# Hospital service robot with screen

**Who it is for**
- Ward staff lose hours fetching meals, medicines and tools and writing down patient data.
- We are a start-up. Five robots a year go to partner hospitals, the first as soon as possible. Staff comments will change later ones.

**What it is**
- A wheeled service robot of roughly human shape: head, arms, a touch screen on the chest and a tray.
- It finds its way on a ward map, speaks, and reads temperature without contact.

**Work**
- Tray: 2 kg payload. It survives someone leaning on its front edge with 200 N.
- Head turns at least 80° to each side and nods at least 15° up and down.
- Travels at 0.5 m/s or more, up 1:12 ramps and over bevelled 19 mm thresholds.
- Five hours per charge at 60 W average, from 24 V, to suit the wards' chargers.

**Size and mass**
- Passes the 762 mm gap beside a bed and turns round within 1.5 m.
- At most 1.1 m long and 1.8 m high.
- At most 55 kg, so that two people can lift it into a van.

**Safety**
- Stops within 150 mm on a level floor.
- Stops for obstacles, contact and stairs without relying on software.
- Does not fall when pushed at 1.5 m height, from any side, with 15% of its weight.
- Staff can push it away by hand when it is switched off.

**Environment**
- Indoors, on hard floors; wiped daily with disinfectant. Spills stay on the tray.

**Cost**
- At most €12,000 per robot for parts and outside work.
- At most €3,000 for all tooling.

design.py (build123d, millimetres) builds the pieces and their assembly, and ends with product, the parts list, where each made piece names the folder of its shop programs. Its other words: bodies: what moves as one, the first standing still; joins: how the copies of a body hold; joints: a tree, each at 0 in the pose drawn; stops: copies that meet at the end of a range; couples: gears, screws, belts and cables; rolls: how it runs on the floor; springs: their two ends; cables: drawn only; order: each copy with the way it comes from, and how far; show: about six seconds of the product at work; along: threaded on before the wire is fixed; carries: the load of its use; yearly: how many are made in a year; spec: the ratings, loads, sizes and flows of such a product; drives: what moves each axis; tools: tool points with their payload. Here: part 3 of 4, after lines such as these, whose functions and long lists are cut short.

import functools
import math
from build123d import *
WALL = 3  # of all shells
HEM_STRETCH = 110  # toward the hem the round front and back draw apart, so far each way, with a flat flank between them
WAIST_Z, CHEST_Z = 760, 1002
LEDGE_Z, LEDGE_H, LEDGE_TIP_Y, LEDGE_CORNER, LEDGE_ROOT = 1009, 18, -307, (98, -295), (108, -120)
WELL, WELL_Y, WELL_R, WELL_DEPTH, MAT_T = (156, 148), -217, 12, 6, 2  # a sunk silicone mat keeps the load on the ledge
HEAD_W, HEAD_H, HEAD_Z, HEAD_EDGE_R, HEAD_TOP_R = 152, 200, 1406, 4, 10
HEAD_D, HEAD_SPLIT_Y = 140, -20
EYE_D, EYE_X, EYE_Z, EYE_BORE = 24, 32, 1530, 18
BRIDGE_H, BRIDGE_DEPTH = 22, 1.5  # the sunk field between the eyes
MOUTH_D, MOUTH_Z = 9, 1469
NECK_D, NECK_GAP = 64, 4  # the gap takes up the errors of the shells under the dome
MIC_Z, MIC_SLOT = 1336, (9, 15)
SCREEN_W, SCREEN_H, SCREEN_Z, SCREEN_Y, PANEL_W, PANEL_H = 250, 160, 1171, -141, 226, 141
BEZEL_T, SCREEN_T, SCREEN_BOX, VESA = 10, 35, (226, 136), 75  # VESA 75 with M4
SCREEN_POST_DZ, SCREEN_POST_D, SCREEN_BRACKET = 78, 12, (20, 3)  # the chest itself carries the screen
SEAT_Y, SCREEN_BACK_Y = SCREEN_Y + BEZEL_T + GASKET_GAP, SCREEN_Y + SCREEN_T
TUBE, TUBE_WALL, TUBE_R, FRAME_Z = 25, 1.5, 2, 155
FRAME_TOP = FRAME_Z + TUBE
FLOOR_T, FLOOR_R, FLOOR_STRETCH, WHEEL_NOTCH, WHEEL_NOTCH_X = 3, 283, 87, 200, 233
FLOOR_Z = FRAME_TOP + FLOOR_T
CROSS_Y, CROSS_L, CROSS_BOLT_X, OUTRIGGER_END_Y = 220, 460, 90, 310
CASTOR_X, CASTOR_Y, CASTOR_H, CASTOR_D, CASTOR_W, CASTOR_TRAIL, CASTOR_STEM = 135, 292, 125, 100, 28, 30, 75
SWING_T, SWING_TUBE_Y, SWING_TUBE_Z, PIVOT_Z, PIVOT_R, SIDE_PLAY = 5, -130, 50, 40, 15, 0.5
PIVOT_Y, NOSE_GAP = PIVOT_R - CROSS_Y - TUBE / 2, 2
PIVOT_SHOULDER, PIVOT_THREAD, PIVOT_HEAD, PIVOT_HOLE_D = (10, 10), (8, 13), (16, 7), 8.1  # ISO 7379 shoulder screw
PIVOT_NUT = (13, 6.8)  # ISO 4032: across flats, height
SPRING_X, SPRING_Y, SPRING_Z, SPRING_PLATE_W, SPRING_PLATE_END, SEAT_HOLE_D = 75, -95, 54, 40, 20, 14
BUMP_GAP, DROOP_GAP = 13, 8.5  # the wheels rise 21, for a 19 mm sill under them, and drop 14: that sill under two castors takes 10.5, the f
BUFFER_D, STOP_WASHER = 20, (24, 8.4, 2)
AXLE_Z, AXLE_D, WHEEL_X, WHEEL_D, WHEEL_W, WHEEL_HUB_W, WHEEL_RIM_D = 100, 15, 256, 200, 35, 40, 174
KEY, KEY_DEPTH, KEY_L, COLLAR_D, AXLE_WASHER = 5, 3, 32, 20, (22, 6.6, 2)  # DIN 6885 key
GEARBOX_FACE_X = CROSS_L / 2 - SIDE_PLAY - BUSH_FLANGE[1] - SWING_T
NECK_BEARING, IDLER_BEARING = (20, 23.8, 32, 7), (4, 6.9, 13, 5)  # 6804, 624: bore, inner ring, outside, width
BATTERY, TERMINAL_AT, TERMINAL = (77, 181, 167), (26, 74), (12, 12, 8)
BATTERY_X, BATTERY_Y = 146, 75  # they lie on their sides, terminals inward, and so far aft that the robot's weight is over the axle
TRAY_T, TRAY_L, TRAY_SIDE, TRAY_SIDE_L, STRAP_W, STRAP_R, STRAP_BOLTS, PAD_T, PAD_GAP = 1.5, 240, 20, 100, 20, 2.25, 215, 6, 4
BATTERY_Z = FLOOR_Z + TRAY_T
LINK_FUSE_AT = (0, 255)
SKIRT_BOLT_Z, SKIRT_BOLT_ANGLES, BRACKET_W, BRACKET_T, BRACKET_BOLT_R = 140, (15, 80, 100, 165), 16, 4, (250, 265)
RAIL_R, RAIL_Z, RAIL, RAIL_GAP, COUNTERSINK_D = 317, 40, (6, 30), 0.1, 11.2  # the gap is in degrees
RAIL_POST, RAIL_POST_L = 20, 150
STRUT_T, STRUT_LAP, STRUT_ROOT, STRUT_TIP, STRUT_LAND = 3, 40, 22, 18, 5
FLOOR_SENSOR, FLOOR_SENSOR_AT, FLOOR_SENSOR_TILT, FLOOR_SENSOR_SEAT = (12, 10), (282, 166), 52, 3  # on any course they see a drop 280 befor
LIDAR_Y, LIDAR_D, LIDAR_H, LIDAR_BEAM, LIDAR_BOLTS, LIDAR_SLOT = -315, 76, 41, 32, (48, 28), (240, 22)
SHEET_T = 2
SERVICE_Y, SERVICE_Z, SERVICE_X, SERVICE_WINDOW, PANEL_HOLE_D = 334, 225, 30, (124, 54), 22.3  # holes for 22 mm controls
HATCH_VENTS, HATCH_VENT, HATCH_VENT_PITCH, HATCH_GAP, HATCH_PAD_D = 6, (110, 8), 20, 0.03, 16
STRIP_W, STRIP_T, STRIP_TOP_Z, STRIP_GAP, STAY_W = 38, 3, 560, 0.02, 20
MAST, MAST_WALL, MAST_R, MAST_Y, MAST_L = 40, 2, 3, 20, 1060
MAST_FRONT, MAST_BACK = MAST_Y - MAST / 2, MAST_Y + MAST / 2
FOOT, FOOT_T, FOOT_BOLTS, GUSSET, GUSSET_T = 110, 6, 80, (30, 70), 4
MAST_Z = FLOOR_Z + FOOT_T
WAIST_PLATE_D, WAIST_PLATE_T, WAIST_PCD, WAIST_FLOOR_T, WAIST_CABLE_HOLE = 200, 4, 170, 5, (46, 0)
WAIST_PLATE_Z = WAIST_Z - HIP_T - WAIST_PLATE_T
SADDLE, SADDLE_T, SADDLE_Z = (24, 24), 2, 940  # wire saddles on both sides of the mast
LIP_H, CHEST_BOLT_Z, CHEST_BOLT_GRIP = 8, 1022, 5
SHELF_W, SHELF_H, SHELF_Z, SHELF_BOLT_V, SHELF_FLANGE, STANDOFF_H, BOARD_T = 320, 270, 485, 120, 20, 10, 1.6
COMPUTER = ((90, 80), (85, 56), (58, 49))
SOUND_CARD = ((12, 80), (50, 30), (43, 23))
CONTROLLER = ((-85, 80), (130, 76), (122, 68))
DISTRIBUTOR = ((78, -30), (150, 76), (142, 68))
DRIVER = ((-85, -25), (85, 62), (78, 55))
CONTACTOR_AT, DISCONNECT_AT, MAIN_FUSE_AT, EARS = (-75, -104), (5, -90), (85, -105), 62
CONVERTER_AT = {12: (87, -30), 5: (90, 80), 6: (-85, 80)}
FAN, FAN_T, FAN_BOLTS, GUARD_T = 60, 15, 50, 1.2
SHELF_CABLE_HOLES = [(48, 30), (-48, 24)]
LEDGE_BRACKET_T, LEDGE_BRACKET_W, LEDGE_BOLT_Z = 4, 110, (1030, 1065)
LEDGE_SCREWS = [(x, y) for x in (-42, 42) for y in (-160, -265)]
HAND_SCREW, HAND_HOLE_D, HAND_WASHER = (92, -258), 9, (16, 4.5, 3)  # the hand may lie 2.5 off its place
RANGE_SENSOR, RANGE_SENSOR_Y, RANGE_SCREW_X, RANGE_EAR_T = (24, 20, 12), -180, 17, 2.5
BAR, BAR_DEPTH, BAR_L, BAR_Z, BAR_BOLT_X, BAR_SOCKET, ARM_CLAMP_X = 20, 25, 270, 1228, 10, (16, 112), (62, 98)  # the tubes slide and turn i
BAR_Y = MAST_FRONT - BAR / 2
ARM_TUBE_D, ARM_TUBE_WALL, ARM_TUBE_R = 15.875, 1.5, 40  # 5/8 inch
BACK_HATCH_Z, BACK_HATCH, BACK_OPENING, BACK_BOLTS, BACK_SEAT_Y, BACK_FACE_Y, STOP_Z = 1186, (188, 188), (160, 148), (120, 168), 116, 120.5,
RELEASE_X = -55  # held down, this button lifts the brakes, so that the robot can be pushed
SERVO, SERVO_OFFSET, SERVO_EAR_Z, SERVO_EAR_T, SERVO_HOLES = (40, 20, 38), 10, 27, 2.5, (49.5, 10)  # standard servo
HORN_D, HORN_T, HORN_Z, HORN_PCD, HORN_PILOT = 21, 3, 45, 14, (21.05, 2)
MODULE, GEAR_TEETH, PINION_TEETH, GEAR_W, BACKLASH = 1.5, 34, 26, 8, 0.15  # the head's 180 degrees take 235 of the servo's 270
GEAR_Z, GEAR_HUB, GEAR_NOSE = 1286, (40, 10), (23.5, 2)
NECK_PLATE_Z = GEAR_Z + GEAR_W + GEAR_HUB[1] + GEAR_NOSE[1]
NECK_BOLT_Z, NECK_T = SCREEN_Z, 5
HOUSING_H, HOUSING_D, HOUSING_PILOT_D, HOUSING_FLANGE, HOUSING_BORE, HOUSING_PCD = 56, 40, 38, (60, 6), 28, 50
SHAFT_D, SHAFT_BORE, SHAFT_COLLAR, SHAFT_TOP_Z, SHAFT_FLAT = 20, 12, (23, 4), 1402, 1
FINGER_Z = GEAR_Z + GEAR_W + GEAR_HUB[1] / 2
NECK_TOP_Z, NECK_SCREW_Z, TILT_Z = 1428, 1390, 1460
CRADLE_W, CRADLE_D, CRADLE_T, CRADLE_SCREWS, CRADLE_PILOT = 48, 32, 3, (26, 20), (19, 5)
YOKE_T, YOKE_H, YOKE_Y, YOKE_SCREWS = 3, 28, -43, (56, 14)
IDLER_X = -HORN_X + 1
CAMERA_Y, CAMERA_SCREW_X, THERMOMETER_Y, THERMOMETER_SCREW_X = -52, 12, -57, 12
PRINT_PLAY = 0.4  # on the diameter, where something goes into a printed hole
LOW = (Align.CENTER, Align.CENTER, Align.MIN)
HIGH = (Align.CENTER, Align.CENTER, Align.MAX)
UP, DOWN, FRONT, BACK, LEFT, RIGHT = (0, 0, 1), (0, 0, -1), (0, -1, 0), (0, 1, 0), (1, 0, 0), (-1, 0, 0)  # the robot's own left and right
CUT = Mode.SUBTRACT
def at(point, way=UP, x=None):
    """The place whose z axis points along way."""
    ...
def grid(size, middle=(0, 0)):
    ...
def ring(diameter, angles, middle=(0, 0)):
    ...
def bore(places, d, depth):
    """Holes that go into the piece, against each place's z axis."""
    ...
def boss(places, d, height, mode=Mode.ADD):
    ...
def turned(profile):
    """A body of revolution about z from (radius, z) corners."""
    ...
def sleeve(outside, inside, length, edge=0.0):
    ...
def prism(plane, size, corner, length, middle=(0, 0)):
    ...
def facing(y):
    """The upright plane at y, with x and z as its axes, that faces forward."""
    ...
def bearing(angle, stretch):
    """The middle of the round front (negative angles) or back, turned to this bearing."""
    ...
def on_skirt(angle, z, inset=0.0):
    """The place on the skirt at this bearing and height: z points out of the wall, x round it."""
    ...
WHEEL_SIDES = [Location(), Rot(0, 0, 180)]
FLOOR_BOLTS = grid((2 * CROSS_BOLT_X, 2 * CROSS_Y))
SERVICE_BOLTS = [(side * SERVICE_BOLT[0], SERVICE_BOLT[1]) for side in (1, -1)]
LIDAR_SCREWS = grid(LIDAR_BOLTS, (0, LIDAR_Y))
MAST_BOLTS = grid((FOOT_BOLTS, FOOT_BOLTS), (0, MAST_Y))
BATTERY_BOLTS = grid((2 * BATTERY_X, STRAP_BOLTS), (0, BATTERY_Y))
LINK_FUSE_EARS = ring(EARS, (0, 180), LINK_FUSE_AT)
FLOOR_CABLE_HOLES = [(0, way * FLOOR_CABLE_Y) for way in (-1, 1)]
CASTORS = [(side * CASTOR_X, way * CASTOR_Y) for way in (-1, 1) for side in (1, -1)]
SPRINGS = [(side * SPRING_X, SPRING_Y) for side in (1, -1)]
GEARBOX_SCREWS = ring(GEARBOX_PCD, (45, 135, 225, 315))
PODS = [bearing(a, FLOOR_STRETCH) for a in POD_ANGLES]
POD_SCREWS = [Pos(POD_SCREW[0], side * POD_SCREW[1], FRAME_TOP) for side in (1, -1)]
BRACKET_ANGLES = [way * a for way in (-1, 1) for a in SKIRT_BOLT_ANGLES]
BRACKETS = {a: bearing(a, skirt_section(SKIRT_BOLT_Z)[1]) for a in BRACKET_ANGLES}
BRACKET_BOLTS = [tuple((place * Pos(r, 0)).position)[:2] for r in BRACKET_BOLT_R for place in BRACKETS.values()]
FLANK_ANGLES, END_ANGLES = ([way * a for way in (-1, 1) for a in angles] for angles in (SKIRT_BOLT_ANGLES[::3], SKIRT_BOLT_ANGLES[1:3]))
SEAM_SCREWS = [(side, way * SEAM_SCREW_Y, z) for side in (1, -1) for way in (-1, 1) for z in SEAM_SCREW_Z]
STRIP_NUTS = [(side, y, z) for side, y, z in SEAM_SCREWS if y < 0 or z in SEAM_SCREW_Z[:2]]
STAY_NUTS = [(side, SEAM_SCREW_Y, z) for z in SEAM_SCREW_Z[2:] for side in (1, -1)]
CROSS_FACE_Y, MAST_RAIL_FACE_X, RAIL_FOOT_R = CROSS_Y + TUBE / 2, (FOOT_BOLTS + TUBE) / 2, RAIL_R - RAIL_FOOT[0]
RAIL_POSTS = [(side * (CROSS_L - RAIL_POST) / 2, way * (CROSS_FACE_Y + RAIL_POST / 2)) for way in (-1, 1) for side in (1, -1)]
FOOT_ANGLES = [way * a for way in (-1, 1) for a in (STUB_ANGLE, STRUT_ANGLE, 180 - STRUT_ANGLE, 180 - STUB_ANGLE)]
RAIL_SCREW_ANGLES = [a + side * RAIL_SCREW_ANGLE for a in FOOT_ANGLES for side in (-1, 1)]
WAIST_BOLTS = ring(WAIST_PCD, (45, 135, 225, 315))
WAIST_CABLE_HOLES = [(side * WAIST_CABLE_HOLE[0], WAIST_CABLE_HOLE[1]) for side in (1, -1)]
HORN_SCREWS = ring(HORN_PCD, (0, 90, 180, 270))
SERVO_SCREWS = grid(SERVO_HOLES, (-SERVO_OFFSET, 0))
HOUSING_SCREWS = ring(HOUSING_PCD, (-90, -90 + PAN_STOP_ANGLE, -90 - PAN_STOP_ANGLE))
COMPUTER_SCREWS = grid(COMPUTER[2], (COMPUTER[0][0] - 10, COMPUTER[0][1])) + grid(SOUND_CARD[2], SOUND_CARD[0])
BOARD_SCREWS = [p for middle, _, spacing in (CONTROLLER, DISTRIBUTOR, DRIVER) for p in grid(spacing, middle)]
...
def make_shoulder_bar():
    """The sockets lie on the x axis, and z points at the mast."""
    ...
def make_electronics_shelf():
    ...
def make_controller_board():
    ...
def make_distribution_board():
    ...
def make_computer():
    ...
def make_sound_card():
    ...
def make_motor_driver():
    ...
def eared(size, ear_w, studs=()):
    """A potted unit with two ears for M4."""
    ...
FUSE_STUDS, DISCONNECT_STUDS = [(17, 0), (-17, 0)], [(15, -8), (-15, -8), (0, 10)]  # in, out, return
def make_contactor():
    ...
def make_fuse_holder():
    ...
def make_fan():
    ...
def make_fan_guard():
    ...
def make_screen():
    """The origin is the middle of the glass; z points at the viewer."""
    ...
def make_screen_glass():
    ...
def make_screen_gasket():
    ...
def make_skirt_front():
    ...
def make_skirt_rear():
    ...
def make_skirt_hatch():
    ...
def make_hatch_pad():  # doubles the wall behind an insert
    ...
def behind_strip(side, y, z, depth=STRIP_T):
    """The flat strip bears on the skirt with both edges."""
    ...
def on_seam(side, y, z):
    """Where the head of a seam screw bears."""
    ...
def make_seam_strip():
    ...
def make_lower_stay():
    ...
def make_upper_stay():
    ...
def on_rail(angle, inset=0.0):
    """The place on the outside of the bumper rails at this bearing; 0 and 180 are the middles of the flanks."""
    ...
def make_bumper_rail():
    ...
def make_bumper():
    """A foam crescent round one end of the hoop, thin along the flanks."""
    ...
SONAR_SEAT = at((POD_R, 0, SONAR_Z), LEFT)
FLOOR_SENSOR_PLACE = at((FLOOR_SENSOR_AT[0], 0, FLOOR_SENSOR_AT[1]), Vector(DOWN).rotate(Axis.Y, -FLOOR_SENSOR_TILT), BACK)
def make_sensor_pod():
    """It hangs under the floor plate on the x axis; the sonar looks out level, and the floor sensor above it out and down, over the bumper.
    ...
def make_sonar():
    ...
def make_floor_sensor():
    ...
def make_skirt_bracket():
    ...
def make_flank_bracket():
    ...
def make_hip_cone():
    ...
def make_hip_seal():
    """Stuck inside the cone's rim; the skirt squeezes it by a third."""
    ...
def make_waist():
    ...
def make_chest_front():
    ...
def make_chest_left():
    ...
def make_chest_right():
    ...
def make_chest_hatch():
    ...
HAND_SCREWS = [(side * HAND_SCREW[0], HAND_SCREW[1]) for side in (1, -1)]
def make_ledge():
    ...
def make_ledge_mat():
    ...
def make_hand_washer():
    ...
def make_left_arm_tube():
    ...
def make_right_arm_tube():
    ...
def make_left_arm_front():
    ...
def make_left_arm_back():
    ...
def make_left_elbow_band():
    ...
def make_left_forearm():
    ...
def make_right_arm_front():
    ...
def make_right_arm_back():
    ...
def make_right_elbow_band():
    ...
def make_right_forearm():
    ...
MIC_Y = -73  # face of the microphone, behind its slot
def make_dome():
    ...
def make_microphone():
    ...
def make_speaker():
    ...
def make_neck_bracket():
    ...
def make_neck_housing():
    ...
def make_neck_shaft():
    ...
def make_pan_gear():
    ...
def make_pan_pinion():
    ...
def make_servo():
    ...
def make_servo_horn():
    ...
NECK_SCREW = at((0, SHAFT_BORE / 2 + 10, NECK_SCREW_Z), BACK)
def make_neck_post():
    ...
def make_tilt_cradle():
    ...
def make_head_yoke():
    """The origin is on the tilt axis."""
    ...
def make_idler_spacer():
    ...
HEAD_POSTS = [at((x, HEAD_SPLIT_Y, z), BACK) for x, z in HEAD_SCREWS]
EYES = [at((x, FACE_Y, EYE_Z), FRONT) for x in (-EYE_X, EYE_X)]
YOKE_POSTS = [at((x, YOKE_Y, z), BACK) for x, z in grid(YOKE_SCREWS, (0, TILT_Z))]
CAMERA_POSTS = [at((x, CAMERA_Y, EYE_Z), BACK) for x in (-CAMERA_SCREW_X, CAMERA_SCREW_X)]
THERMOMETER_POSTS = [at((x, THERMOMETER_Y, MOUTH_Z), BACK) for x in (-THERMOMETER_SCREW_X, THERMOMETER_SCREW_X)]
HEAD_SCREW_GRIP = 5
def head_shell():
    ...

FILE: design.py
def make_head_front():
    with BuildPart() as half:
        add(head_shell())
        split(bisect_by=facing(HEAD_SPLIT_Y))
        with BuildSketch(facing(FACE_Y)), Locations((0, EYE_Z)):
            Rectangle(2 * EYE_X, BRIDGE_H)
        extrude(amount=-BRIDGE_DEPTH, taper=50, mode=CUT)
        bore(EYES, EYE_D + PRINT_PLAY, WALL + 1)
        bore([at((0, FACE_Y, MOUTH_Z), FRONT)], MOUTH_D, WALL)
        bore(HEAD_POSTS + YOKE_POSTS, 4, 9)  # M3 inserts
        bore(CAMERA_POSTS + THERMOMETER_POSTS, 2.3, 10)
    return half.part


def make_head_back():
    with BuildPart() as half:
        add(head_shell())
        split(bisect_by=facing(HEAD_SPLIT_Y), keep=Keep.BOTTOM)
        with BuildSketch(facing(HEAD_SPLIT_Y)):  # a lip that pilots the face
            with Locations((0, HEAD_Z + HEAD_H / 2)):
                RectangleRounded(HEAD_W - 2 * WALL - 0.5, HEAD_H - 2 * WALL - 0.5, 2)
                RectangleRounded(HEAD_W - 2 * WALL - 4.5, HEAD_H - 2 * WALL - 4.5, 1, mode=CUT)
            with Locations((0, HEAD_Z)):
                Rectangle(NECK_D + 10, 20, mode=CUT)
        extrude(amount=3)
        with BuildSketch(facing(HEAD_SPLIT_Y)):
            with Locations((0, HEAD_Z + HEAD_H / 2)):
                RectangleRounded(HEAD_W - WALL, HEAD_H - WALL, 2.5)
                RectangleRounded(HEAD_W - 2 * WALL - 4.5, HEAD_H - 2 * WALL - 4.5, 1, mode=CUT)
            with Locations((0, HEAD_Z)):
                Rectangle(NECK_D + 10, 20, mode=CUT)
        extrude(amount=-4)
        bore([place * Pos(0, 0, 100) for place in HEAD_POSTS], 6.6, 100 - HEAD_SCREW_GRIP)
        bore([place * Pos(0, 0, HEAD_SCREW_GRIP) for place in HEAD_POSTS], 3.4, HEAD_SCREW_GRIP)
    return half.part


def make_eye_ring():
    r, seat, way = EYE_D / 2, (EYE_BORE + PRINT_PLAY) / 2, EYE_BORE / 2 - 1.3
    return turned([(seat, 0.6), (r - 0.5, 0.6), (r, 0.1), (r, -WALL), (r + 2, -WALL), (r + 2, -WALL - 1.5), (way, -WALL - 1.5), (way, -2), (seat, -2)])


def make_eye_window():
    with BuildPart() as window:
        Cylinder(EYE_BORE / 2, 2, align=LOW)
    return window.part


def sensor_board(size, screw_x, lenses, lens_d, reach):
    """The origin is the middle of the face that lies on the posts; the lenses look along -z."""
    with BuildPart() as sensor:
        add(prism(Plane.XY, size, 2, BOARD_T))
        bore([(x, 0, BOARD_T) for x in (-screw_x, screw_x)], 3.2, BOARD_T)
        boss([(x, 0, 0) for x in lenses], lens_d, reach)
        with Locations((0, 0, BOARD_T)):
            Box(10, 6, 5, align=LOW)  # keyed socket
    return sensor.part


# ================================================================ standard parts
CAP_HEAD = {2.5: 4.5, 3: 5.5, 4: 7, 5: 8.5, 6: 10, 8: 13, 10: 16}
BUTTON_HEAD = {3: (5.7, 1.65), 4: (7.6, 2.2), 5: (9.5, 2.75)}
LOCK_NUT = {4: (7, 3.2, 5), 5: (8, 4.7, 6.2), 6: (10, 5.2, 7), 8: (13, 6.8, 9.2), 10: (16, 8.4, 11.4)}
CLINCH_NUT = {3: (4.2, 6.3, 1.5), 4: (5.4, 7.9, 2), 5: (6.4, 8.7, 2), 6: (8.7, 11, 4)}


def hex_socket(z, d, depth):
    with Locations((0, 0, z)):
        add(Solid.extrude(Face(Wire.make_polygon(ring(0.9 * d, range(0, 360, 60)))), (0, 0, -depth)), mode=CUT)


@functools.cache
def cap_screw(d, length):
    with BuildPart() as screw:
        Cylinder(CAP_HEAD[d] / 2, d, align=LOW)
        Cylinder(d / 2, length, align=HIGH)
        hex_socket(d, d, 0.55 * d)
    return screw.part


@functools.cache
def button_screw(d, length):
    head, height = BUTTON_HEAD[d]
    with BuildPart() as screw:
        add(turned([(0, -length), (d / 2, -length), (d / 2, 0), (head / 2, 0), (head / 2, 0.15 * height), (0.42 * head, 0.5 * height), (0.22 * head, height), (0, height)]))
        hex_socket(height, 0.7 * d, 0.6 * height)
    return screw.part


def countersunk_screw(d, length):
    with BuildPart() as screw:
        add(turned([(0, -length), (d / 2, -length), (d / 2, -0.62 * d), (1.12 * d, 0), (0, 0)]))
        hex_socket(0, 0.7 * d, 0.4 * d)
    return screw.part


def tapping_screw():
    return turned([(0, -9.5), (0.3, -9.5), (1.45, -7.2), (1.45, 0), (2.75, 0), (2.75, 1.4), (1.8, 2.4), (0, 2.4)])


def set_screw(d, length):
    with BuildPart() as screw:
        Cylinder(d / 2, length, align=HIGH)
        hex_socket(0, 0.6 * d, 0.5 * d)
    return screw.part


@functools.cache
def hex_nut(d, flats, height, collar=0.0):
    with BuildPart() as nut:
        with BuildSketch():
            RegularPolygon(flats / 2, 6, major_radius=False)
        extrude(amount=height)
        if collar:
            Cylinder(0.45 * flats, collar, align=LOW)
        Cylinder(d / 2, 4 * height, mode=CUT)
    return nut.part


def lock_nut(d):
    return hex_nut(d, *LOCK_NUT[d])


@functools.cache
def insert(d, length):
    return turned([(d / 2, 0), (d / 2 + 0.5, 0), (d / 2 + 0.5, -length), (d / 2, -length)])


@functools.cache
def clinch_nut(d):
    shank, body, height = CLINCH_NUT[d]
    return turned([(d / 2, -0.9), (shank / 2, -0.9), (shank / 2, 0), (body / 2, 0), (body / 2, height), (d / 2, height)])


def inner_ring(size):
    return sleeve(size[1], size[0], size[3])


def outer_ring(size):
    return sleeve(size[2], size[1] + 0.1, size[3])


# ================================================================ assembly
def on_axle(x, way=LEFT):
    return at((x, 0, AXLE_Z), way, UP)


def on_shelf(points, w, behind=True):
    return [SHELF * Pos(u, v, w) * Rot(0 if behind else 180, 0, 0) for u, v in points]


def copies(part, places):
    return [place * part for place in places]


def upright(points, z, way=UP):
    return [at((x, y, z), way, LEFT) for x, y in points]


def both_wheels(*places):
    return [side * place for side in WHEEL_SIDES for place in places]


def both_sides(x):
    """Where a plate's x and y are the robot's y and z, with its inner face at this x."""
    return [at((start, 0, 0), LEFT, BACK) for start in (x, -x - SWING_T)]


def on_pivot(x, way=1):
    return [at((side * x, PIVOT_Y, PIVOT_Z), (side * way, 0, 0)) for side in (1, -1)]


def both_arms(offset):
    flips = [lambda v: v, lambda v: Vector(-v.X, v.Y, v.Z)]
    return [at(flip(p + ARM_BACK * offset), flip(ARM_BACK)) for flip in flips for p in ARM_SCREWS]


FRAME_MID = FRAME_Z + TUBE / 2
ALONG_Y = Rot(0, 0, 90)
BATTERIES = [(BATTERY_X, BATTERY_Y), (-BATTERY_X, BATTERY_Y)]
LYING = [at((side * (BATTERY_X + BATTERY[2] / 2), BATTERY_Y, BATTERY_Z + BATTERY[0] / 2), (-side, 0, 0), (0, 0, side)) for side in (1, -1)]
GEARBOXES = both_wheels(on_axle(GEARBOX_FACE_X))
HUB_END_X = WHEEL_X + WHEEL_HUB_W / 2
SPRING_BOLT_Z = DROOP_Z - STOP_WASHER[2]
CONTROLS = [at((x, SERVICE_Y, SERVICE_Z), BACK, LEFT) for x in (-SERVICE_X, SERVICE_X)] + [at((x, BACK_FACE_Y, STOP_Z), BACK, LEFT) for x in (0, RELEASE_X)]
SCREEN = at((0, SCREEN_Y, SCREEN_Z), FRONT, LEFT)
ARM_CLAMPS = [at((side * x, BAR_Y - ARM_TUBE_D / 2 - 8, BAR_Z), FRONT) for side in (1, -1) for x in ARM_CLAMP_X]
NECK_BEARINGS = [Pos(0, 0, NECK_PLATE_Z), Pos(0, 0, NECK_PLATE_Z + HOUSING_H - NECK_BEARING[3])]
IDLER = at((IDLER_X, 0, TILT_Z), RIGHT)
HOUSING_TOP = NECK_PLATE_Z + NECK_T + HOUSING_FLANGE[1]
TERMINALS = [place * Pos(side * TERMINAL_AT[0], TERMINAL_AT[1], BATTERY[2]) for place in LYING for side in (1, -1)]
FRONT_AND_REAR = [Rot(0, 0, 180), Location()]
RAIL_STUBS = [at((math.copysign(CROSS_L / 2, x), y, RAIL_Z), (0, 0, math.copysign(1, x * y)), (x, 0, 0)) for x, y in RAIL_POSTS]

RAIL_STRUTS = [end * at((x, 0, 0), LEFT, BACK) for end in FRONT_AND_REAR for x in (MAST_RAIL_FACE_X, -MAST_RAIL_FACE_X - STRUT_T)]
RAIL_SCREWS = [on_rail(a) for a in RAIL_SCREW_ANGLES + [0, 180]]
INWARD = Rot(180, 0, 0)
HERE = Location()

if __name__ == "__main__":
    assembly = Compound(children=[
        # Frame and floor
        *copies(make_cross_tube(), [Pos(0, y, FRAME_MID) for y in (-CROSS_Y, CROSS_Y)]),  # Cross tube
        *copies(make_mast_rail(), [Pos(side * FOOT_BOLTS / 2, 0, FRAME_MID) * ALONG_Y for side in (1, -1)]),  # Mast rail
        *copies(make_outrigger(), [Pos(x, math.copysign(OUTRIGGER_Y, y), FRAME_MID) * Rot(0, 0, math.copysign(90, y)) for x, y in CASTORS]),  # Outrigger
        *copies(make_frame_sleeve(), upright(FLOOR_BOLTS, FRAME_Z)),  # Frame sleeve
        *copies(make_foot_sleeve(), upright(MAST_BOLTS, FRAME_Z)),  # Foot sleeve
        *copies(make_castor_sleeve(), upright(CASTORS, FRAME_Z)),  # Castor sleeve
        *copies(make_pivot_lug(), both_sides(CROSS_L / 2)),  # Pivot lug
        *copies(make_spring_plate(), [Pos(x, y, FRAME_Z - SWING_T) * Rot(0, 0, -math.copysign(90, x)) for x, y in SPRINGS]),  # Spring plate
        *copies(make_rail_post(), [at((x, y, FRAME_TOP - STRUT_LAND - RAIL_POST_L / 2), LEFT, UP) for x, y in RAIL_POSTS]),  # Rail post
        *copies(make_rail_stub(), RAIL_STUBS),  # Rail stub
        *copies(make_rail_strut(), RAIL_STRUTS),  # Rail strut
        *copies(make_rail_foot(), [bearing(a, HEM_STRETCH) for a in FOOT_ANGLES]),  # Rail foot
        Pos(0, 0, FRAME_TOP) * make_floor_plate(),  # Floor plate-1
        *copies(make_grommet(FLOOR_T), upright(FLOOR_CABLE_HOLES, FRAME_TOP)),  # Floor grommet
        *copies(cap_screw(6, 40), upright(FLOOR_BOLTS, FLOOR_Z)),  # Floor bolt
        *copies(lock_nut(6), upright(FLOOR_BOLTS, FRAME_Z, DOWN)),  # Floor nut
        # Swing frame and wheel drives
        Pos(0, SWING_TUBE_Y, SWING_TUBE_Z) * make_swing_tube(),  # Swing tube-1
        *copies(make_motor_bracket(), both_sides(GEARBOX_FACE_X)),  # Motor bracket
        *copies(make_spring_seat(), upright(SPRINGS, SPRING_Z - SWING_T)),  # Spring seat
        *copies(make_pivot_bush(), on_pivot(GEARBOX_FACE_X + SWING_T)),  # Pivot bush
        *copies(make_pivot_screw(), on_pivot(CROSS_L / 2, -1)),  # Pivot screw
        *copies(hex_nut(PIVOT_THREAD[0], *PIVOT_NUT), on_pivot(CROSS_L / 2 + SWING_T)),  # Pivot nut
        *copies(make_wheel_spring(), upright(SPRINGS, SPRING_Z)),  # Wheel spring
        *copies(make_spring_buffer(), upright(SPRINGS, SPRING_Z + BUMP_GAP)),  # Spring buffer
        *copies(sleeve(*STOP_WASHER), upright(SPRINGS, SPRING_BOLT_Z)),  # Stop washer
        *copies(cap_screw(8, 130), upright(SPRINGS, SPRING_BOLT_Z, DOWN)),  # Spring bolt
        *copies(lock_nut(8), upright(SPRINGS, FRAME_Z)),  # Spring nut
        *copies(make_gearbox(), GEARBOXES),  # Wheel gearbox
        *copies(motor_can("motor"), GEARBOXES),  # Wheel motor
        *copies(motor_can("brake"), GEARBOXES),  # Wheel brake
        *copies(motor_can("encoder"), GEARBOXES),  # Wheel encoder
        *copies(make_output_shaft(), GEARBOXES),  # Output shaft
        *copies(cap_screw(5, 12), [place * Pos(x, y, SWING_T) for place in GEARBOXES for x, y in GEARBOX_SCREWS]),  # Gearbox screw
        *copies(key_body(KEY_L), both_wheels(at((WHEEL_X, 0, AXLE_Z + AXLE_D / 2 - KEY_DEPTH), UP, LEFT))),  # Wheel key
        *copies(make_wheel(), both_wheels(on_axle(WHEEL_X))),  # Wheel
        *copies(make_tyre(), both_wheels(on_axle(WHEEL_X))),  # Tyre
        *copies(sleeve(*AXLE_WASHER), both_wheels(on_axle(HUB_END_X))),  # Axle washer
        *copies(cap_screw(6, 16), both_wheels(on_axle(HUB_END_X + AXLE_WASHER[2]))),  # Axle screw
        # Castors
        *copies(make_castor_head(), upright(CASTORS, CASTOR_H)),  # Castor head
        *copies(make_castor_fork(), upright(CASTORS, CASTOR_H)),  # Castor fork
        *copies(make_castor_wheel(), [at((x, y + CASTOR_TRAIL, CASTOR_D / 2), LEFT) for x, y in CASTORS]),  # Castor wheel
        *copies(make_castor_post(), upright(CASTORS, CASTOR_H)),  # Castor post
        *copies(lock_nut(10), upright(CASTORS, FLOOR_Z)),  # Castor nut
        # Sonars and floor sensors
        *copies(make_sensor_pod(), PODS),  # Sensor pod
        *copies(make_sonar(), [pod * SONAR_SEAT for pod in PODS]),  # Sonar
        *copies(make_floor_sensor(), [pod * FLOOR_SENSOR_PLACE * Pos(0, 0, -FLOOR_SENSOR_SEAT) for pod in PODS]),  # Floor sensor
        *copies(tapping_screw(), [pod * screw * Pos(0, 0, FLOOR_T) for pod in PODS for screw in POD_SCREWS]),  # Pod screw
        # Batteries, lidar and service panel
        *copies(make_battery_tray(), upright(BATTERIES, FLOOR_Z)),  # Battery tray
        *copies(make_battery(), LYING),  # Battery
        *copies(make_terminal_boot(), TERMINALS),  # Terminal boot
        *copies(make_battery_pad(), upright(BATTERIES, BATTERY_Z + BATTERY[0])),  # Battery pad
        *copies(make_battery_strap(), upright(BATTERIES, BATTERY_Z)),  # Battery strap
        *copies(cap_screw(6, 12), upright(BATTERY_BOLTS, BATTERY_Z + TRAY_T)),  # Strap screw
        *copies(clinch_nut(6), upright(BATTERY_BOLTS, FRAME_TOP, DOWN)),  # Strap nut
        Pos(*LINK_FUSE_AT, FLOOR_Z) * make_fuse_holder(),  # Link fuse-1
        *copies(cap_screw(4, 10), upright(LINK_FUSE_EARS, FLOOR_Z + 3)),  # Fuse screw
        *copies(clinch_nut(4), upright(LINK_FUSE_EARS, FRAME_TOP, DOWN)),  # Fuse nut
        at((0, LIDAR_Y, FLOOR_Z), DOWN, RIGHT) * make_lidar(),  # Lidar-1
        *copies(cap_screw(3, 8), upright(LIDAR_SCREWS, FRAME_TOP, DOWN)),  # Lidar screw
        Pos(0, 0, FLOOR_Z) * make_service_panel(),  # Service panel-1
        *copies(cap_screw(6, 12), upright(SERVICE_BOLTS, FLOOR_Z + SHEET_T)),  # Service screw
        *copies(clinch_nut(6), upright(SERVICE_BOLTS, FRAME_TOP, DOWN)),  # Service nut
        CONTROLS[0] * make_isolator(),  # Isolator-1
        CONTROLS[1] * make_charge_socket(),  # Charge socket-1
        CONTROLS[2] * make_stop_button(),  # Stop button-1
        CONTROLS[3] * make_release_button(),  # Release button-1
        *copies(hex_nut(22, 27, 5), [place * Pos(0, 0, -grip) * Rot(180, 0, 0) for place, grip in zip(CONTROLS, [SHEET_T] * 2 + [BACK_FACE_Y - BACK_SEAT_Y] * 2)]),  # Panel nut
        # Mast
        Pos(0, MAST_Y, FLOOR_Z) * make_mast_foot(),  # Mast foot-1
        Pos(0, MAST_Y, MAST_Z) * make_mast(),  # Mast-1
        *copies(make_mast_sleeve(), [at((x, MAST_FRONT, z), BACK) for x, z in MAST_HOLES_Y]),  # Mast sleeve
        *copies(make_gusset(), [Pos(0, MAST_Y, MAST_Z) * Rot(0, 0, a) * at((MAST / 2, GUSSET_T / 2, 0), FRONT, LEFT) for a in range(0, 360, 90)]),  # Gusset
        Pos(0, 0, WAIST_PLATE_Z) * make_waist_plate(),  # Waist plate-1
        *copies(make_grommet(WAIST_PLATE_T), upright(WAIST_CABLE_HOLES, WAIST_PLATE_Z)),  # Waist grommet
        *copies(make_wire_saddle(), [at((side * MAST / 2, MAST_Y, SADDLE_Z), (side, 0, 0), BACK) for side in (1, -1)]),  # Wire saddle
        *copies(sleeve(16, 8.4, 1.6), upright(MAST_BOLTS, FRAME_Z, DOWN)),  # Foot washer
        *copies(cap_screw(8, 50), upright(MAST_BOLTS, FRAME_Z - 1.6, DOWN)),  # Foot bolt
        *copies(lock_nut(8), upright(MAST_BOLTS, MAST_Z)),  # Foot nut
        HERE * make_ledge_bracket(),  # Ledge bracket-1
        Pos(0, RANGE_SENSOR_Y, LEDGE_BRACKET_Z) * make_range_sensor(),  # Range sensor-1
        *copies(button_screw(3, 6), upright(RANGE_SCREWS, LEDGE_BRACKET_Z - RANGE_EAR_T, DOWN)),  # Range screw
        at((0, BAR_Y, BAR_Z), BACK, LEFT) * make_shoulder_bar(),  # Shoulder bar-1
        *copies(cap_screw(6, 55), [at((x, MAST_BACK + SHEET_T, z), BACK) for x, z in MAST_HOLES_Y[:2]] + [at((0, MAST_FRONT - LEDGE_BRACKET_T, z), FRONT) for z in LEDGE_BOLT_Z]),  # Mast bolt
        *copies(cap_screw(6, 55), [at((0, MAST_BACK + NECK_T, NECK_BOLT_Z), BACK)]),  # Mast bolt
        *copies(lock_nut(6), [at((x, MAST_FRONT - STRIP_T, z), FRONT) for x, z in MAST_HOLES_Y[:2]] + [at((0, MAST_BACK, z), BACK) for z in LEDGE_BOLT_Z]),  # Mast nut
        *copies(lock_nut(6), [at((0, MAST_FRONT, NECK_BOLT_Z), FRONT)]),  # Mast nut
        *copies(cap_screw(6, 80), [at((x, MAST_BACK + NECK_T, z), BACK) for x, z in MAST_HOLES_Y[-2:]]),  # Bar bolt
        *copies(lock_nut(6), [at((x, MAST_FRONT - BAR_DEPTH, z), FRONT, UP) for x, z in MAST_HOLES_Y[-2:]]),  # Bar nut
        # Electronics
        SHELF * make_electronics_shelf(),  # Electronics shelf-1
        *copies(make_grommet(SHEET_T), on_shelf(SHELF_CABLE_HOLES, 0)),  # Shelf grommet
        *copies(sleeve(4.2, 3, STANDOFF_H), on_shelf(BOARD_SCREWS, 0)),  # Standoff
        *copies(sleeve(4.2, 2.5, STANDOFF_H), on_shelf(COMPUTER_SCREWS, 0)),  # Computer standoff
        *copies(clinch_nut(4), on_shelf(FRONT_EARS, SHEET_T) + on_shelf(REAR_EARS, 0, False)),  # Clinch nut
        *copies(clinch_nut(3), on_shelf(FAN_SCREWS, SHEET_T)),  # Fan nut
        SHELF * Pos(*CONTROLLER[0], STANDOFF_H) * make_controller_board(),  # Controller board-1
        SHELF * Pos(*DISTRIBUTOR[0], STANDOFF_H) * make_distribution_board(),  # Distribution board-1
        SHELF * Pos(*DRIVER[0], STANDOFF_H) * make_motor_driver(),  # Motor driver-1
        SHELF * Pos(*COMPUTER[0], STANDOFF_H) * make_computer(),  # Computer-1
        SHELF * Pos(*SOUND_CARD[0], STANDOFF_H) * make_sound_card(),  # Sound card-1
        SHELF * Pos(*CONTACTOR_AT, SHEET_T) * make_contactor(),  # Contactor-1
        SHELF * Pos(*MAIN_FUSE_AT, SHEET_T) * make_fuse_holder(),  # Main fuse-1
        SHELF * Pos(*DISCONNECT_AT, SHEET_T) * eared((46, 36, 24), 16, DISCONNECT_STUDS),  # Battery disconnect-1
        on_shelf([CONVERTER_AT[12]], 0, False)[0] * eared((50, 44, 22), 16),  # Screen converter-1
        on_shelf([CONVERTER_AT[5]], 0, False)[0] * eared((50, 44, 22), 16),  # Computer converter-1
        on_shelf([CONVERTER_AT[6]], 0, False)[0] * eared((50, 44, 22), 16),  # Servo converter-1
        on_shelf([DRIVER[0]], 0, False)[0] * make_fan(),  # Fan-1
        on_shelf([DRIVER[0]], -FAN_T, False)[0] * make_fan_guard(),  # Fan guard-1
        *copies(cap_screw(3, 6), on_shelf(BOARD_SCREWS, STANDOFF_H + BOARD_T)),  # Board screw
        *copies(cap_screw(2.5, 6), on_shelf(COMPUTER_SCREWS, STANDOFF_H + BOARD_T)),  # Computer screw
        *copies(cap_screw(4, 8), on_shelf(FRONT_EARS, -3, False) + on_shelf(REAR_EARS, SHEET_T + 3)),  # Ear screw
        *copies(cap_screw(3, 20), on_shelf(FAN_SCREWS, -FAN_T - GUARD_T, False)),  # Fan screw
        # Skirt and hip
        *copies(make_skirt_bracket(), [BRACKETS[a] for a in END_ANGLES]),  # Skirt bracket
        *copies(make_flank_bracket(), [BRACKETS[a] for a in FLANK_ANGLES]),  # Flank bracket
        *copies(button_screw(5, 8), upright(BRACKET_BOLTS, FLOOR_Z)),  # Bracket screw
        HERE * make_skirt_front(),  # Skirt front-1
        HERE * make_skirt_rear(),  # Skirt rear-1
        *copies(make_seam_strip(), WHEEL_SIDES),  # Seam strip
        HERE * make_lower_stay(),  # Lower stay-1
        HERE * make_upper_stay(),  # Upper stay-1
        *copies(clinch_nut(4), [behind_strip(*spot) * INWARD for spot in STRIP_NUTS] + [behind_strip(*spot, 2 * STRIP_T) * INWARD for spot in STAY_NUTS]),  # Seam nut
        *copies(clinch_nut(5), [on_rail(a, RAIL[0] + STRIP_T) * INWARD for a in (0, 180)]),  # Strip nut
        *copies(button_screw(4, 12), [on_seam(*spot) for spot in SEAM_SCREWS]),  # Seam screw
        *copies(make_bumper_rail(), FRONT_AND_REAR),  # Bumper rail
        *copies(countersunk_screw(5, 12), RAIL_SCREWS),  # Rail screw
        *copies(make_bumper(), FRONT_AND_REAR),  # Bumper
        *copies(button_screw(5, 8), [on_skirt(a, SKIRT_BOLT_Z) for a in BRACKET_ANGLES]),  # Skirt screw
        HERE * make_skirt_hatch(),  # Skirt hatch-1
        *copies(make_hatch_pad(), [place * Pos(0, 0, -2 * WALL - 0.18) for place in HATCH_SCREWS]),  # Hatch pad
        *copies(insert(4, 6), HATCH_SCREWS),  # Hatch insert
        *copies(button_screw(4, 8), [place * Pos(0, 0, WALL + HATCH_GAP) for place in HATCH_SCREWS]),  # Hatch screw
        HERE * make_hip_cone(),  # Hip cone-1
        HERE * make_hip_seal(),  # Hip seal-1
        # Waist, chest, screen and ledge
        HERE * make_waist(),  # Waist-1
        *copies(button_screw(5, 12), upright(WAIST_BOLTS, WAIST_Z + WAIST_FLOOR_T)),  # Waist screw
        *copies(insert(5, 8), [place * Pos(0, 0, -CHEST_BOLT_GRIP) for place in CHEST_BOLTS]),  # Waist insert
        HERE * make_chest_front(),  # Chest front-1
        HERE * make_chest_left(),  # Chest left-1
        HERE * make_chest_right(),  # Chest right-1
        *copies(button_screw(5, 12), CHEST_BOLTS),  # Chest screw
        HERE * make_chest_hatch(),  # Chest hatch-1
        *copies(insert(4, 8), [place * Pos(0, 0, BACK_SEAT_Y - BACK_FACE_Y) for place in BACK_SCREWS]),  # Chest insert
        *copies(button_screw(4, 12), BACK_SCREWS),  # Back screw
        *copies(make_speaker(), [place * Pos(0, 0, -WALL) for place in SPEAKERS]),  # Speaker
        SCREEN * make_screen(),  # Screen-1
        SCREEN * make_screen_glass(),  # Screen glass-1
        at((0, SEAT_Y, SCREEN_Z), FRONT, LEFT) * make_screen_gasket(),  # Screen gasket-1
        *copies(make_screen_bracket(), [at((side * VESA / 2, SCREEN_BACK_Y, SCREEN_Z), BACK, LEFT) for side in (1, -1)]),  # Screen bracket
        *copies(insert(4, 8), SCREEN_POSTS),  # Screen insert
        *copies(cap_screw(4, 10), [place * Pos(0, 0, SCREEN_BRACKET[1]) for place in SCREEN_POSTS + [SCREEN * at((x, y, -SCREEN_T), DOWN) for x, y in grid((VESA, VESA))]]),  # Screen screw
        HERE * make_ledge(),  # Ledge-1
        Pos(0, WELL_Y, LEDGE_Z - WELL_DEPTH) * make_ledge_mat(),  # Ledge mat-1
        *copies(insert(4, 8), upright(LEDGE_SCREWS, LEDGE_Z - LEDGE_H, DOWN)),  # Ledge insert
        *copies(button_screw(4, 10), upright(LEDGE_SCREWS, LEDGE_BRACKET_Z, DOWN)),  # Ledge screw
        # Arms
        HERE * make_left_arm_tube(),  # Left arm tube-1
        HERE * make_right_arm_tube(),  # Right arm tube-1
        *copies(set_screw(5, 8), ARM_CLAMPS),  # Shoulder screw
        HERE * make_left_arm_front(),  # Left arm front-1
        HERE * make_right_arm_front(),  # Right arm front-1
        HERE * make_left_arm_back(),  # Left arm back-1
        HERE * make_right_arm_back(),  # Right arm back-1
        HERE * make_left_elbow_band(),  # Left elbow band-1
        HERE * make_right_elbow_band(),  # Right elbow band-1
        *copies(insert(4, 8), both_arms(-ARM_TUBE_D / 2)),  # Arm insert
        *copies(cap_screw(4, 30), both_arms(ARM_TUBE_D / 2 + 7)),  # Arm screw
        HERE * make_left_forearm(),  # Left forearm-1
        HERE * make_right_forearm(),  # Right forearm-1
        *copies(insert(4, 8), upright(HAND_SCREWS, LEDGE_Z, DOWN)),  # Hand insert
        *copies(make_hand_washer(), upright(HAND_SCREWS, LEDGE_Z - LEDGE_H, DOWN)),  # Hand washer
        *copies(button_screw(4, 30), upright(HAND_SCREWS, LEDGE_Z - LEDGE_H - HAND_WASHER[2], DOWN)),  # Hand screw
        # Neck
        HERE * make_dome(),  # Dome-1
        *copies(insert(4, 8), [place * Rot(180, 0, 0) for place in DOME_BOSSES]),  # Dome insert
        *copies(button_screw(4, 10), [place * Pos(0, 0, -WALL) * Rot(180, 0, 0) for place in DOME_BOSSES]),  # Dome screw
        at((0, MIC_Y, MIC_Z), BACK) * make_microphone(),  # Microphone-1
        HERE * make_neck_bracket(),  # Neck bracket-1
        Pos(0, 0, NECK_PLATE_Z) * make_neck_housing(),  # Neck housing-1
        *copies(cap_screw(4, 10), upright(HOUSING_SCREWS[:1], HOUSING_TOP)),  # Housing screw
        *copies(cap_screw(4, 20), upright(HOUSING_SCREWS[1:], HOUSING_TOP)),  # Pan stop screw
        *copies(inner_ring(NECK_BEARING), NECK_BEARINGS),  # Neck bearing inner ring
        *copies(outer_ring(NECK_BEARING), NECK_BEARINGS),  # Neck bearing outer ring
        Pos(0, 0, GEAR_Z) * make_neck_shaft(),  # Neck shaft-1
        Pos(0, 0, GEAR_Z) * make_pan_gear(),  # Pan gear-1
        at((0, SHAFT_FLAT - SHAFT_D / 2 - 16, FINGER_Z), FRONT) * cap_screw(4, 16),  # Gear screw-1
        *copies(make_servo(), [PAN_SERVO, TILT_SERVO]),  # Servo
        *copies(make_servo_horn(), [PAN_SERVO, TILT_SERVO]),  # Servo horn
        *copies(cap_screw(3, 8), [PAN_SERVO * at((x, y, SERVO_EAR_Z), DOWN) for x, y in SERVO_SCREWS]),  # Pan servo screw
        *copies(cap_screw(3, 6), [TILT_SERVO * Pos(x, y, SERVO_EAR_Z + SERVO_EAR_T) for x, y in SERVO_SCREWS]),  # Tilt servo screw
        PAN_SERVO * Pos(0, 0, HORN_Z - HORN_PILOT[1]) * make_pan_pinion(),  # Pan pinion-1
        *copies(cap_screw(3, 12), [PAN_SERVO * Pos(x, y, HORN_Z + GEAR_W) for x, y in HORN_SCREWS]),  # Pinion screw
        HERE * make_neck_post(),  # Neck post-1
        NECK_SCREW * cap_screw(4, 10),  # Neck screw-1
        *copies(insert(3, 6), upright(grid(CRADLE_SCREWS), NECK_TOP_Z)),  # Neck insert
        # Head
        HERE * make_tilt_cradle(),  # Tilt cradle-1
        *copies(cap_screw(3, 8), upright(grid(CRADLE_SCREWS), NECK_TOP_Z + CRADLE_T)),  # Cradle screw
        Pos(0, 0, TILT_Z) * make_head_yoke(),  # Head yoke-1
        *copies(cap_screw(3, 6), [TILT_SERVO * Pos(x, y, HORN_Z + YOKE_T) for x, y in HORN_SCREWS]),  # Horn screw
        IDLER * inner_ring(IDLER_BEARING),  # Idler bearing inner ring-1
        IDLER * outer_ring(IDLER_BEARING),  # Idler bearing outer ring-1
        at((-CRADLE_W / 2, 0, TILT_Z), RIGHT) * make_idler_spacer(),  # Idler spacer-1
        IDLER * Pos(0, 0, IDLER_BEARING[3]) * cap_screw(4, 35),  # Idler screw-1
        at((CRADLE_T - CRADLE_W / 2, 0, TILT_Z), LEFT) * lock_nut(4),  # Idler nut-1
        HERE * make_head_front(),  # Head front-1

        HERE * make_head_back(),  # Head back-1
        *copies(insert(3, 6), HEAD_POSTS + YOKE_POSTS),  # Head insert
        *copies(cap_screw(3, 8), [place * Pos(0, 0, YOKE_T) for place in YOKE_POSTS]),  # Yoke screw
        *copies(cap_screw(3, 10), [place * Pos(0, 0, HEAD_SCREW_GRIP) for place in HEAD_POSTS]),  # Head screw
        *copies(make_eye_ring(), EYES),  # Eye ring
        *copies(make_eye_window(), [place * Pos(0, 0, -2) for place in EYES]),  # Eye window
        at((0, CAMERA_Y, EYE_Z), BACK, LEFT) * sensor_board((86, 22), CAMERA_SCREW_X, (-EYE_X, EYE_X), 14, 12),  # Camera-1
        at((0, THERMOMETER_Y, MOUTH_Z), BACK, LEFT) * sensor_board((32, 14), THERMOMETER_SCREW_X, (0,), 8.2, 12),  # Thermometer-1
        *copies(tapping_screw(), [place * Pos(0, 0, BOARD_T) for place in CAMERA_POSTS + THERMOMETER_POSTS]),  # Sensor screw
    ])


# ================================================================ product
def n(name, *numbers):
    """Copies by their numbers."""
    return [f"{name}-{k}" for k in numbers or (1,)]


def upto(name, last, first=1):
    return n(name, *range(first, last + 1))


def unit(name, finish, material, grams, threads=()):
    return {"bought": name, "finish": finish, "material": material, "grams": grams, **({"threads": list(threads)} if threads else {})}


def thread(d, pitch, start, end, male=False):
    return {"male": male, "d": d, "pitch": pitch, "from": list(start), "to": list(end)}


def put(names, way=None, travel=40):
    return {"put": names, "from": list(way), "travel": travel} if way else {"put": names}


def group(name, steps, way, travel):
    return [{"group": name, "steps": steps}, put(["@" + name], way, travel)]


def way_of(place, sign=1):
    return tuple(Plane(place).z_dir * sign)


def pairs(kind, first, second):
    """Joins between copies in step; a single copy meets all of the others."""
    count = max(len(first), len(second))
    return [[first[k * len(first) // count], second[k * len(second) // count], kind] for k in range(count)]


WHITE, SILVER, BLACK, STEEL, ALLOY, SHEET_ALLOY = "#e9e5de paint", "#c3c1bc paint", "black plastic", "mild steel S235", "aluminium 6061-T6", "aluminium 5052-H32"
GEARMOTOR = "DC motor 24 V 60 W with planetary gearhead 53:1 for 600 N on its shaft, encoder, and power-off brake of 6 N m at the shaft"
SERVO_UNIT = "standard servo 6 V 20 kg cm, 270 degrees, with disc horn"
CASTOR_UNIT = "swivel castor 100 mm, 60 kg, stem M10x75"
WHEEL_UNIT = "drive wheel 200 x 35 with rubber tyre, keyed bore 15"
SCREEN_UNIT = "touch screen 10.1 inch 12 V 8 W, VESA 75"
CONTROL_THREAD = [thread(22, 1, (0, 0, 0), (0, 0, -14), True)]

# Screws without a lock nut get medium threadlocker, which is not drawn
STANDARD = {
    "ISO4762 M2.5x6": ["Computer screw"],
    "ISO4762 M3x6": ["Board screw", "Tilt servo screw", "Horn screw"],
    "ISO4762 M3x8": ["Lidar screw", "Pan servo screw", "Cradle screw", "Yoke screw"],
    "ISO4762 M3x10": ["Head screw"],
    "ISO4762 M3x12": ["Pinion screw"],
    "ISO4762 M3x20": ["Fan screw"],
    "ISO4762 M4x8": ["Ear screw"],
    "ISO4762 M4x10": ["Neck screw", "Housing screw", "Screen screw", "Fuse screw"],
    "ISO4762 M4x16": ["Gear screw"],
    "ISO4762 M4x20": ["Pan stop screw"],
    "ISO4762 M4x30": ["Arm screw"],
    "ISO4762 M4x35": ["Idler screw"],
    "ISO4762 M5x12": ["Gearbox screw"],
    "ISO4762 M6x12": ["Strap screw", "Service screw"],
    "ISO4762 M6x16": ["Axle screw"],
    "ISO4762 M6x40": ["Floor bolt"],
    "ISO4762 M6x55": ["Mast bolt"],
    "ISO4762 M6x80": ["Bar bolt"],
    "ISO4762 M8x50": ["Foot bolt"],
    "ISO4762 M8x130": ["Spring bolt"],
    "ISO10642 M5x12": ["Rail screw"],
    "ISO7380 M3x6": ["Range screw"],
    "ISO7380 M4x8": ["Hatch screw"],
    "ISO7380 M4x10": ["Ledge screw", "Dome screw"],
    "ISO7380 M4x12": ["Back screw", "Seam screw"],
    "ISO7380 M4x30": ["Hand screw"],
    "ISO7380 M5x8": ["Bracket screw", "Skirt screw"],
    "ISO7380 M5x12": ["Waist screw", "Chest screw"],
    "ISO4026 M5x8": ["Shoulder screw"],
    "TAPPING 2.9x9.5": ["Sensor screw", "Pod screw"],
    "ISO4032 M8": ["Pivot nut"],
    "ISO10511 M4": ["Idler nut"],
    "ISO7040 M6": ["Floor nut", "Mast nut", "Bar nut"],
    "ISO7040 M8": ["Foot nut", "Spring nut"],
    "ISO7040 M10": ["Castor nut"],
    "ISO7089 M8": ["Foot washer"],
    "INSERT M3x6": ["Neck insert", "Head insert"],
    "INSERT M4x6": ["Hatch insert"],
    "INSERT M4x8": ["Chest insert", "Screen insert", "Ledge insert", "Arm insert", "Hand insert", "Dome insert"],
    "INSERT M5x8": ["Waist insert"],
    "CLINCH M3": ["Fan nut"],
    "CLINCH M4": ["Clinch nut", "Fuse nut", "Seam nut"],
    "CLINCH M5": ["Strip nut"],
    "CLINCH M6": ["Strap nut", "Service nut"],
    "STANDOFF M3x10": ["Standoff"],
    "STANDOFF M2.5x10": ["Computer standoff"],
    "BEARING 6804": ["Neck bearing inner ring", "Neck bearing outer ring"],
    "BEARING 624": ["Idler bearing inner ring", "Idler bearing outer ring"],
}

MADE = [
    (STEEL, "dark grey paint", ["Cross tube", "Mast rail", "Outrigger", "Pivot lug", "Spring plate", "Rail post", "Rail stub", "Rail strut", "Rail foot", "Mast", "Mast foot", "Gusset", "Waist plate"]),
    (STEEL, "dark grey paint", ["Frame sleeve", "Foot sleeve", "Castor sleeve", "Mast sleeve", "Swing tube", "Motor bracket", "Spring seat", "Battery strap"]),
    (STEEL, "zinc steel", ["Skirt bracket", "Flank bracket", "Neck bracket", "Tilt cradle", "Hand washer", "Left arm tube", "Right arm tube"]),
    (STEEL, WHITE, ["Ledge bracket"]),
    ("stainless steel 304", "stainless steel", ["Wheel spring"]),
    (SHEET_ALLOY, "aluminium", ["Floor plate", "Service panel", "Electronics shelf", "Screen bracket", "Head yoke", "Battery tray", "Seam strip", "Lower stay", "Upper stay"]),
    (ALLOY, "aluminium", ["Castor post", "Shoulder bar", "Neck housing", "Neck shaft", "Pan gear", "Idler spacer"]),
    (ALLOY, WHITE, ["Bumper rail"]),
    ("aluminium 3003-H14", SILVER, ["Hip cone"]),
    ("acetal (POM)", "white plastic", ["Pan pinion"]),
    ("ABS", WHITE, ["Skirt front", "Skirt rear"]),
    ("ABS", "white plastic", ["Hatch pad"]),
    ("PA12", WHITE, ["Waist", "Chest front", "Chest left", "Chest right", "Chest hatch", "Skirt hatch", "Ledge", "Dome", "Neck post", "Head front", "Head back"]),
    ("PA12", WHITE, [f"{side} {part}" for side in ("Left", "Right") for part in ("arm front", "arm back", "forearm")]),
    ("PA12", BLACK, ["Left elbow band", "Right elbow band", "Eye ring", "Sensor pod"]),
    ("acrylic", "#101014 plastic", ["Eye window"]),
    ("foam", "black foam", ["Screen gasket", "Battery pad"]),
    ("silicone", "#e9e5de rubber", ["Ledge mat"]),
    ("FR4", "green", ["Controller board", "Distribution board"]),
]

PIECES = {
    **{name: {"folder": name.lower().replace(" ", "_"), "material": material, "finish": finish} for material, finish, names in MADE for name in names},
    **{name: {"bought": standard} for standard, names in STANDARD.items() for name in names},
    "Wheel gearbox": unit(GEARMOTOR, "aluminium", "aluminium", 650, [thread(5, 0.8, (x, y, 0), (x, y, -11)) for x, y in GEARBOX_SCREWS]),
    "Wheel motor": unit(GEARMOTOR, "black paint", "steel", 600),
    "Wheel brake": unit(GEARMOTOR, "zinc steel", "steel", 200),
    "Wheel encoder": unit(GEARMOTOR, BLACK, "ABS", 25),
    "Output shaft": unit(GEARMOTOR, "steel", "steel", 110, [thread(6, 1, (0, 0, AXLE_L), (0, 0, AXLE_L - 16))]),
    "Wheel key": unit("parallel key DIN 6885 A 5x5x32", "steel", "steel", 6),
    "Axle washer": unit("large washer DIN 440, 6.6 x 22", "zinc steel", "steel", 5),
    "Stop washer": unit("large washer ISO 7093, 8.4 x 24", "zinc steel", "steel", 6),
    "Pivot screw": unit("shoulder screw ISO 7379, shoulder 10 x 10", "blackened steel", "steel", 22, [thread(8, 1.25, (0, 0, 0), (0, 0, -PIVOT_THREAD[1]), True)]),
    "Pivot bush": unit("flanged plain bearing 10 x 12 x 9, self-lubricating", "#55585c plastic", "PA6", 1),
    "Spring buffer": unit("elastomer buffer 20 x 83, 90 Shore A, a push fit on an 8 mm bolt", "#c9822a rubber", "rubber", 26),
    "Wheel": unit(WHEEL_UNIT, "aluminium", "aluminium", 390),
    "Tyre": unit(WHEEL_UNIT, "dark grey rubber", "rubber", 320),
    "Castor head": unit(CASTOR_UNIT, "zinc steel", "steel", 100, [thread(10, 1.5, (0, 0, 0), (0, 0, CASTOR_STEM), True)]),
    "Castor fork": unit(CASTOR_UNIT, "zinc steel", "steel", 180),
    "Castor wheel": unit(CASTOR_UNIT, "grey rubber", "rubber", 160),
    "Floor grommet": unit("open grommet for a 32 hole in 3 mm sheet", "black rubber", "rubber", 3),
    "Waist grommet": unit("open grommet for a 32 hole in 4 mm sheet", "black rubber", "rubber", 3),
    "Shelf grommet": unit("open grommet for a 32 hole in 2 mm sheet", "black rubber", "rubber", 3),
    "Wire saddle": unit("self-adhesive wire saddle 24 x 24", "white plastic", "PA6", 2),
    "Terminal boot": unit("insulating boot for a 12 mm battery terminal", "black rubber", "rubber", 2),
    "Battery": unit("sealed lead battery 12 V 18 Ah", "#26282b plastic", "ABS", 5400),
    "Lidar": unit("scanning lidar 12 m, 5 V 2.5 W", BLACK, "ABS", 190, [thread(3, 0.5, (x, y, 0), (x, y, -8)) for x, y in grid(LIDAR_BOLTS)]),
    "Sonar": unit("ultrasonic range probe for a 22 hole, 5 V, 20 Hz, with bus in, out and branch plugs, and a 24 V 0.1 A contact that opens within a set range", "#3a3c40 plastic", "ABS", 14),
    "Floor sensor": unit("infrared distance switch 12 mm, 5 V, 10 ms, range set to 340, with lead, plug and a 24 V 0.1 A contact that opens when it loses the floor", BLACK, "ABS", 3),
    "Range sensor": unit("time-of-flight sensor 5 V, 64 zones over 60 degrees, 4 m, with bus plug", BLACK, "ABS", 8),
    "Bumper": unit("self-adhesive foam safety bumper, made to shape, 30 high and 65 deep, normally closed, 24 V 1 A, switches in 5 mm and gives 50 at 150 to 400 N", "dark grey rubber", "foam", 300),
    "Hip seal": unit("self-adhesive foam strip 12 x 4.5, cut to 1250", "grey foam", "foam", 8),
    "Isolator": unit("rotary battery isolator switch 32 V 50 A, 22 mm", "#c0281e plastic", "PA6", 60, CONTROL_THREAD),
    "Charge socket": unit("three-pole charge socket 30 V 5 A with inhibit pin, 22 mm", BLACK, "PA6", 30, CONTROL_THREAD),
    "Stop button": unit("emergency stop button 22 mm, latching, normally closed, 24 V 3 A", "#c0281e plastic", "PA6", 50, CONTROL_THREAD),
    "Release button": unit("push button 22 mm, spring return, normally open, 24 V 3 A", "#2458a6 plastic", "PA6", 35, CONTROL_THREAD),
    "Panel nut": unit("panel nut, 22 x 1 fine thread", BLACK, "PA6", 2, [thread(22, 1, (0, 0, 0), (0, 0, 5))]),
    "Computer": unit("single-board computer 5 V 10 W with heat sink", "green", "FR4", 75),
    "Sound card": unit("I2S sound card 5 V with two 2 W amplifiers and microphone input", "green", "FR4", 12),
    "Motor driver": unit("dual motor driver 24 V 10 A with current limit", "#7a1f1f plastic", "FR4", 70),
    "Contactor": unit("three-pole contactor 24 V DC, 20 A a pole, coil 24 V 2 W with varistor", BLACK, "PA6", 190),
    "Main fuse": unit("fuse holder with 30 A 32 V strip fuse", BLACK, "PA6", 40),
    "Link fuse": unit("fuse holder with 40 A 32 V strip fuse", BLACK, "PA6", 40),
    "Battery disconnect": unit("low-voltage disconnect 24 V 40 A, latching relay, draws 2 mA, opens the plus line after 30 s under 22.5 V and closes it at 24 V", "#2458a6 plastic", "PA6", 90),
    "Screen converter": unit("DC converter 24 V to 12 V 3 A", "aluminium", "aluminium", 90),
    "Computer converter": unit("DC converter 24 V to 5 V 5 A", "aluminium", "aluminium", 90),
    "Servo converter": unit("DC converter 24 V to 6 V 5 A", "aluminium", "aluminium", 90),
    "Fan": unit("fan 60 x 15, 12 V 1.2 W", BLACK, "PBT", 35),
    "Fan guard": unit("finger guard for a 60 mm fan", "chrome", "steel", 8),
    "Screen": unit(SCREEN_UNIT, "#101216 plastic", "ABS", 520, [thread(4, 0.7, (x, y, -SCREEN_T), (x, y, 9 - SCREEN_T)) for x, y in grid((VESA, VESA))]),
    "Screen glass": unit(SCREEN_UNIT, "#8fd0ec plastic", "glass", 200),
    "Speaker": unit("speaker 36 mm 8 ohm 2 W", BLACK, "steel", 18),
    "Microphone": unit("microphone module 16 mm with preamplifier, 5 V", BLACK, "ABS", 3),
    "Camera": unit("two-lens USB camera module 5 V 1 W", BLACK, "FR4", 25),
    "Thermometer": unit("infrared thermometer module 5 V", BLACK, "FR4", 4),
    "Servo": unit(SERVO_UNIT, BLACK, "PA6", 58),
    "Servo horn": unit(SERVO_UNIT, "aluminium", "aluminium", 5, [thread(3, 0.5, (x, y, HORN_Z), (x, y, HORN_Z - HORN_T)) for x, y in HORN_SCREWS]),
}

SIDES = {1: ("left", LEFT, RIGHT), 2: ("right", RIGHT, LEFT)}  # name, outward, inward
CASTOR_NAMES = {1: "front left", 2: "front right", 3: "rear left", 4: "rear right"}


def two(name, k):
    return n(name, 2 * k - 1, 2 * k)


def four(name, k):
    return upto(name, 4 * k, 4 * k - 3)


MOTOR_PARTS = ("Wheel gearbox", "Wheel motor", "Wheel brake", "Wheel encoder")
BODIES = {
    "frame": n("Floor plate"),
    "swing frame": n("Swing tube") + upto("Gearbox screw", 8) + [c for name in ("Motor bracket", "Spring seat", "Pivot bush", *MOTOR_PARTS) for c in upto(name, 2)],
    **{f"{side} wheel": [c for name in ("Output shaft", "Wheel key", "Wheel", "Tyre", "Axle washer", "Axle screw") for c in n(name, k)] for k, (side, *_) in SIDES.items()},
    **{f"{name} fork": n("Castor fork", k) for k, name in CASTOR_NAMES.items()},
    **{f"{name} castor": n("Castor wheel", k) for k, name in CASTOR_NAMES.items()},
    "pinion": n("Servo horn") + n("Pan pinion") + upto("Pinion screw", 4),
    "neck": [c for name in ("Neck shaft", "Pan gear", "Gear screw", "Neck post", "Neck screw", "Tilt cradle", "Idler bearing inner ring", "Idler spacer", "Idler screw", "Idler nut") for c in n(name)]
    + upto("Neck bearing inner ring", 2) + upto("Neck insert", 4) + upto("Cradle screw", 4) + n("Servo", 2) + upto("Tilt servo screw", 4),
    "head": [c for name in ("Head front", "Head back", "Head yoke", "Idler bearing outer ring", "Camera", "Thermometer") for c in n(name)]
    + n("Servo horn", 2) + upto("Horn screw", 4) + upto("Head insert", 8) + upto("Yoke screw", 4) + upto("Head screw", 4) + upto("Eye ring", 2) + upto("Eye window", 2) + upto("Sensor screw", 4),
}

JOINS = [
    # MIG welds: fillets, but the sleeves are welded in their chamfers and dressed flush
    *[[tube, rail, "weld"] for tube in upto("Cross tube", 2) for rail in upto("Mast rail", 2)],
    *pairs("weld", upto("Cross tube", 2), upto("Outrigger", 4)),
    *pairs("weld", n("Cross tube"), upto("Pivot lug", 2)),
    *pairs("weld", upto("Mast rail", 2), upto("Spring plate", 2)),
    *pairs("weld", upto("Cross tube", 2), upto("Rail post", 4)),
    *pairs("weld", upto("Rail post", 4), upto("Rail stub", 4)),
    *pairs("weld", upto("Cross tube", 2), upto("Rail strut", 4)),
    *pairs("weld", n("Mast rail", 2, 1, 1, 2), upto("Rail strut", 4)),
    *pairs("weld", n("Rail foot", 1, 4, 5, 8, 3, 2, 6, 7), upto("Rail stub", 4) + upto("Rail strut", 4)),
    *pairs("weld", n("Swing tube"), upto("Motor bracket", 2) + upto("Spring seat", 2)),
    *pairs("weld", upto("Frame sleeve", 4), n("Cross tube", 1, 2, 1, 2)),
    *pairs("weld", upto("Castor sleeve", 4), upto("Outrigger", 4)),
    *pairs("weld", upto("Foot sleeve", 4), n("Mast rail", 2, 1)),
    *pairs("weld", n("Mast"), n("Mast foot") + n("Waist plate") + upto("Gusset", 4) + upto("Mast sleeve", 7)),
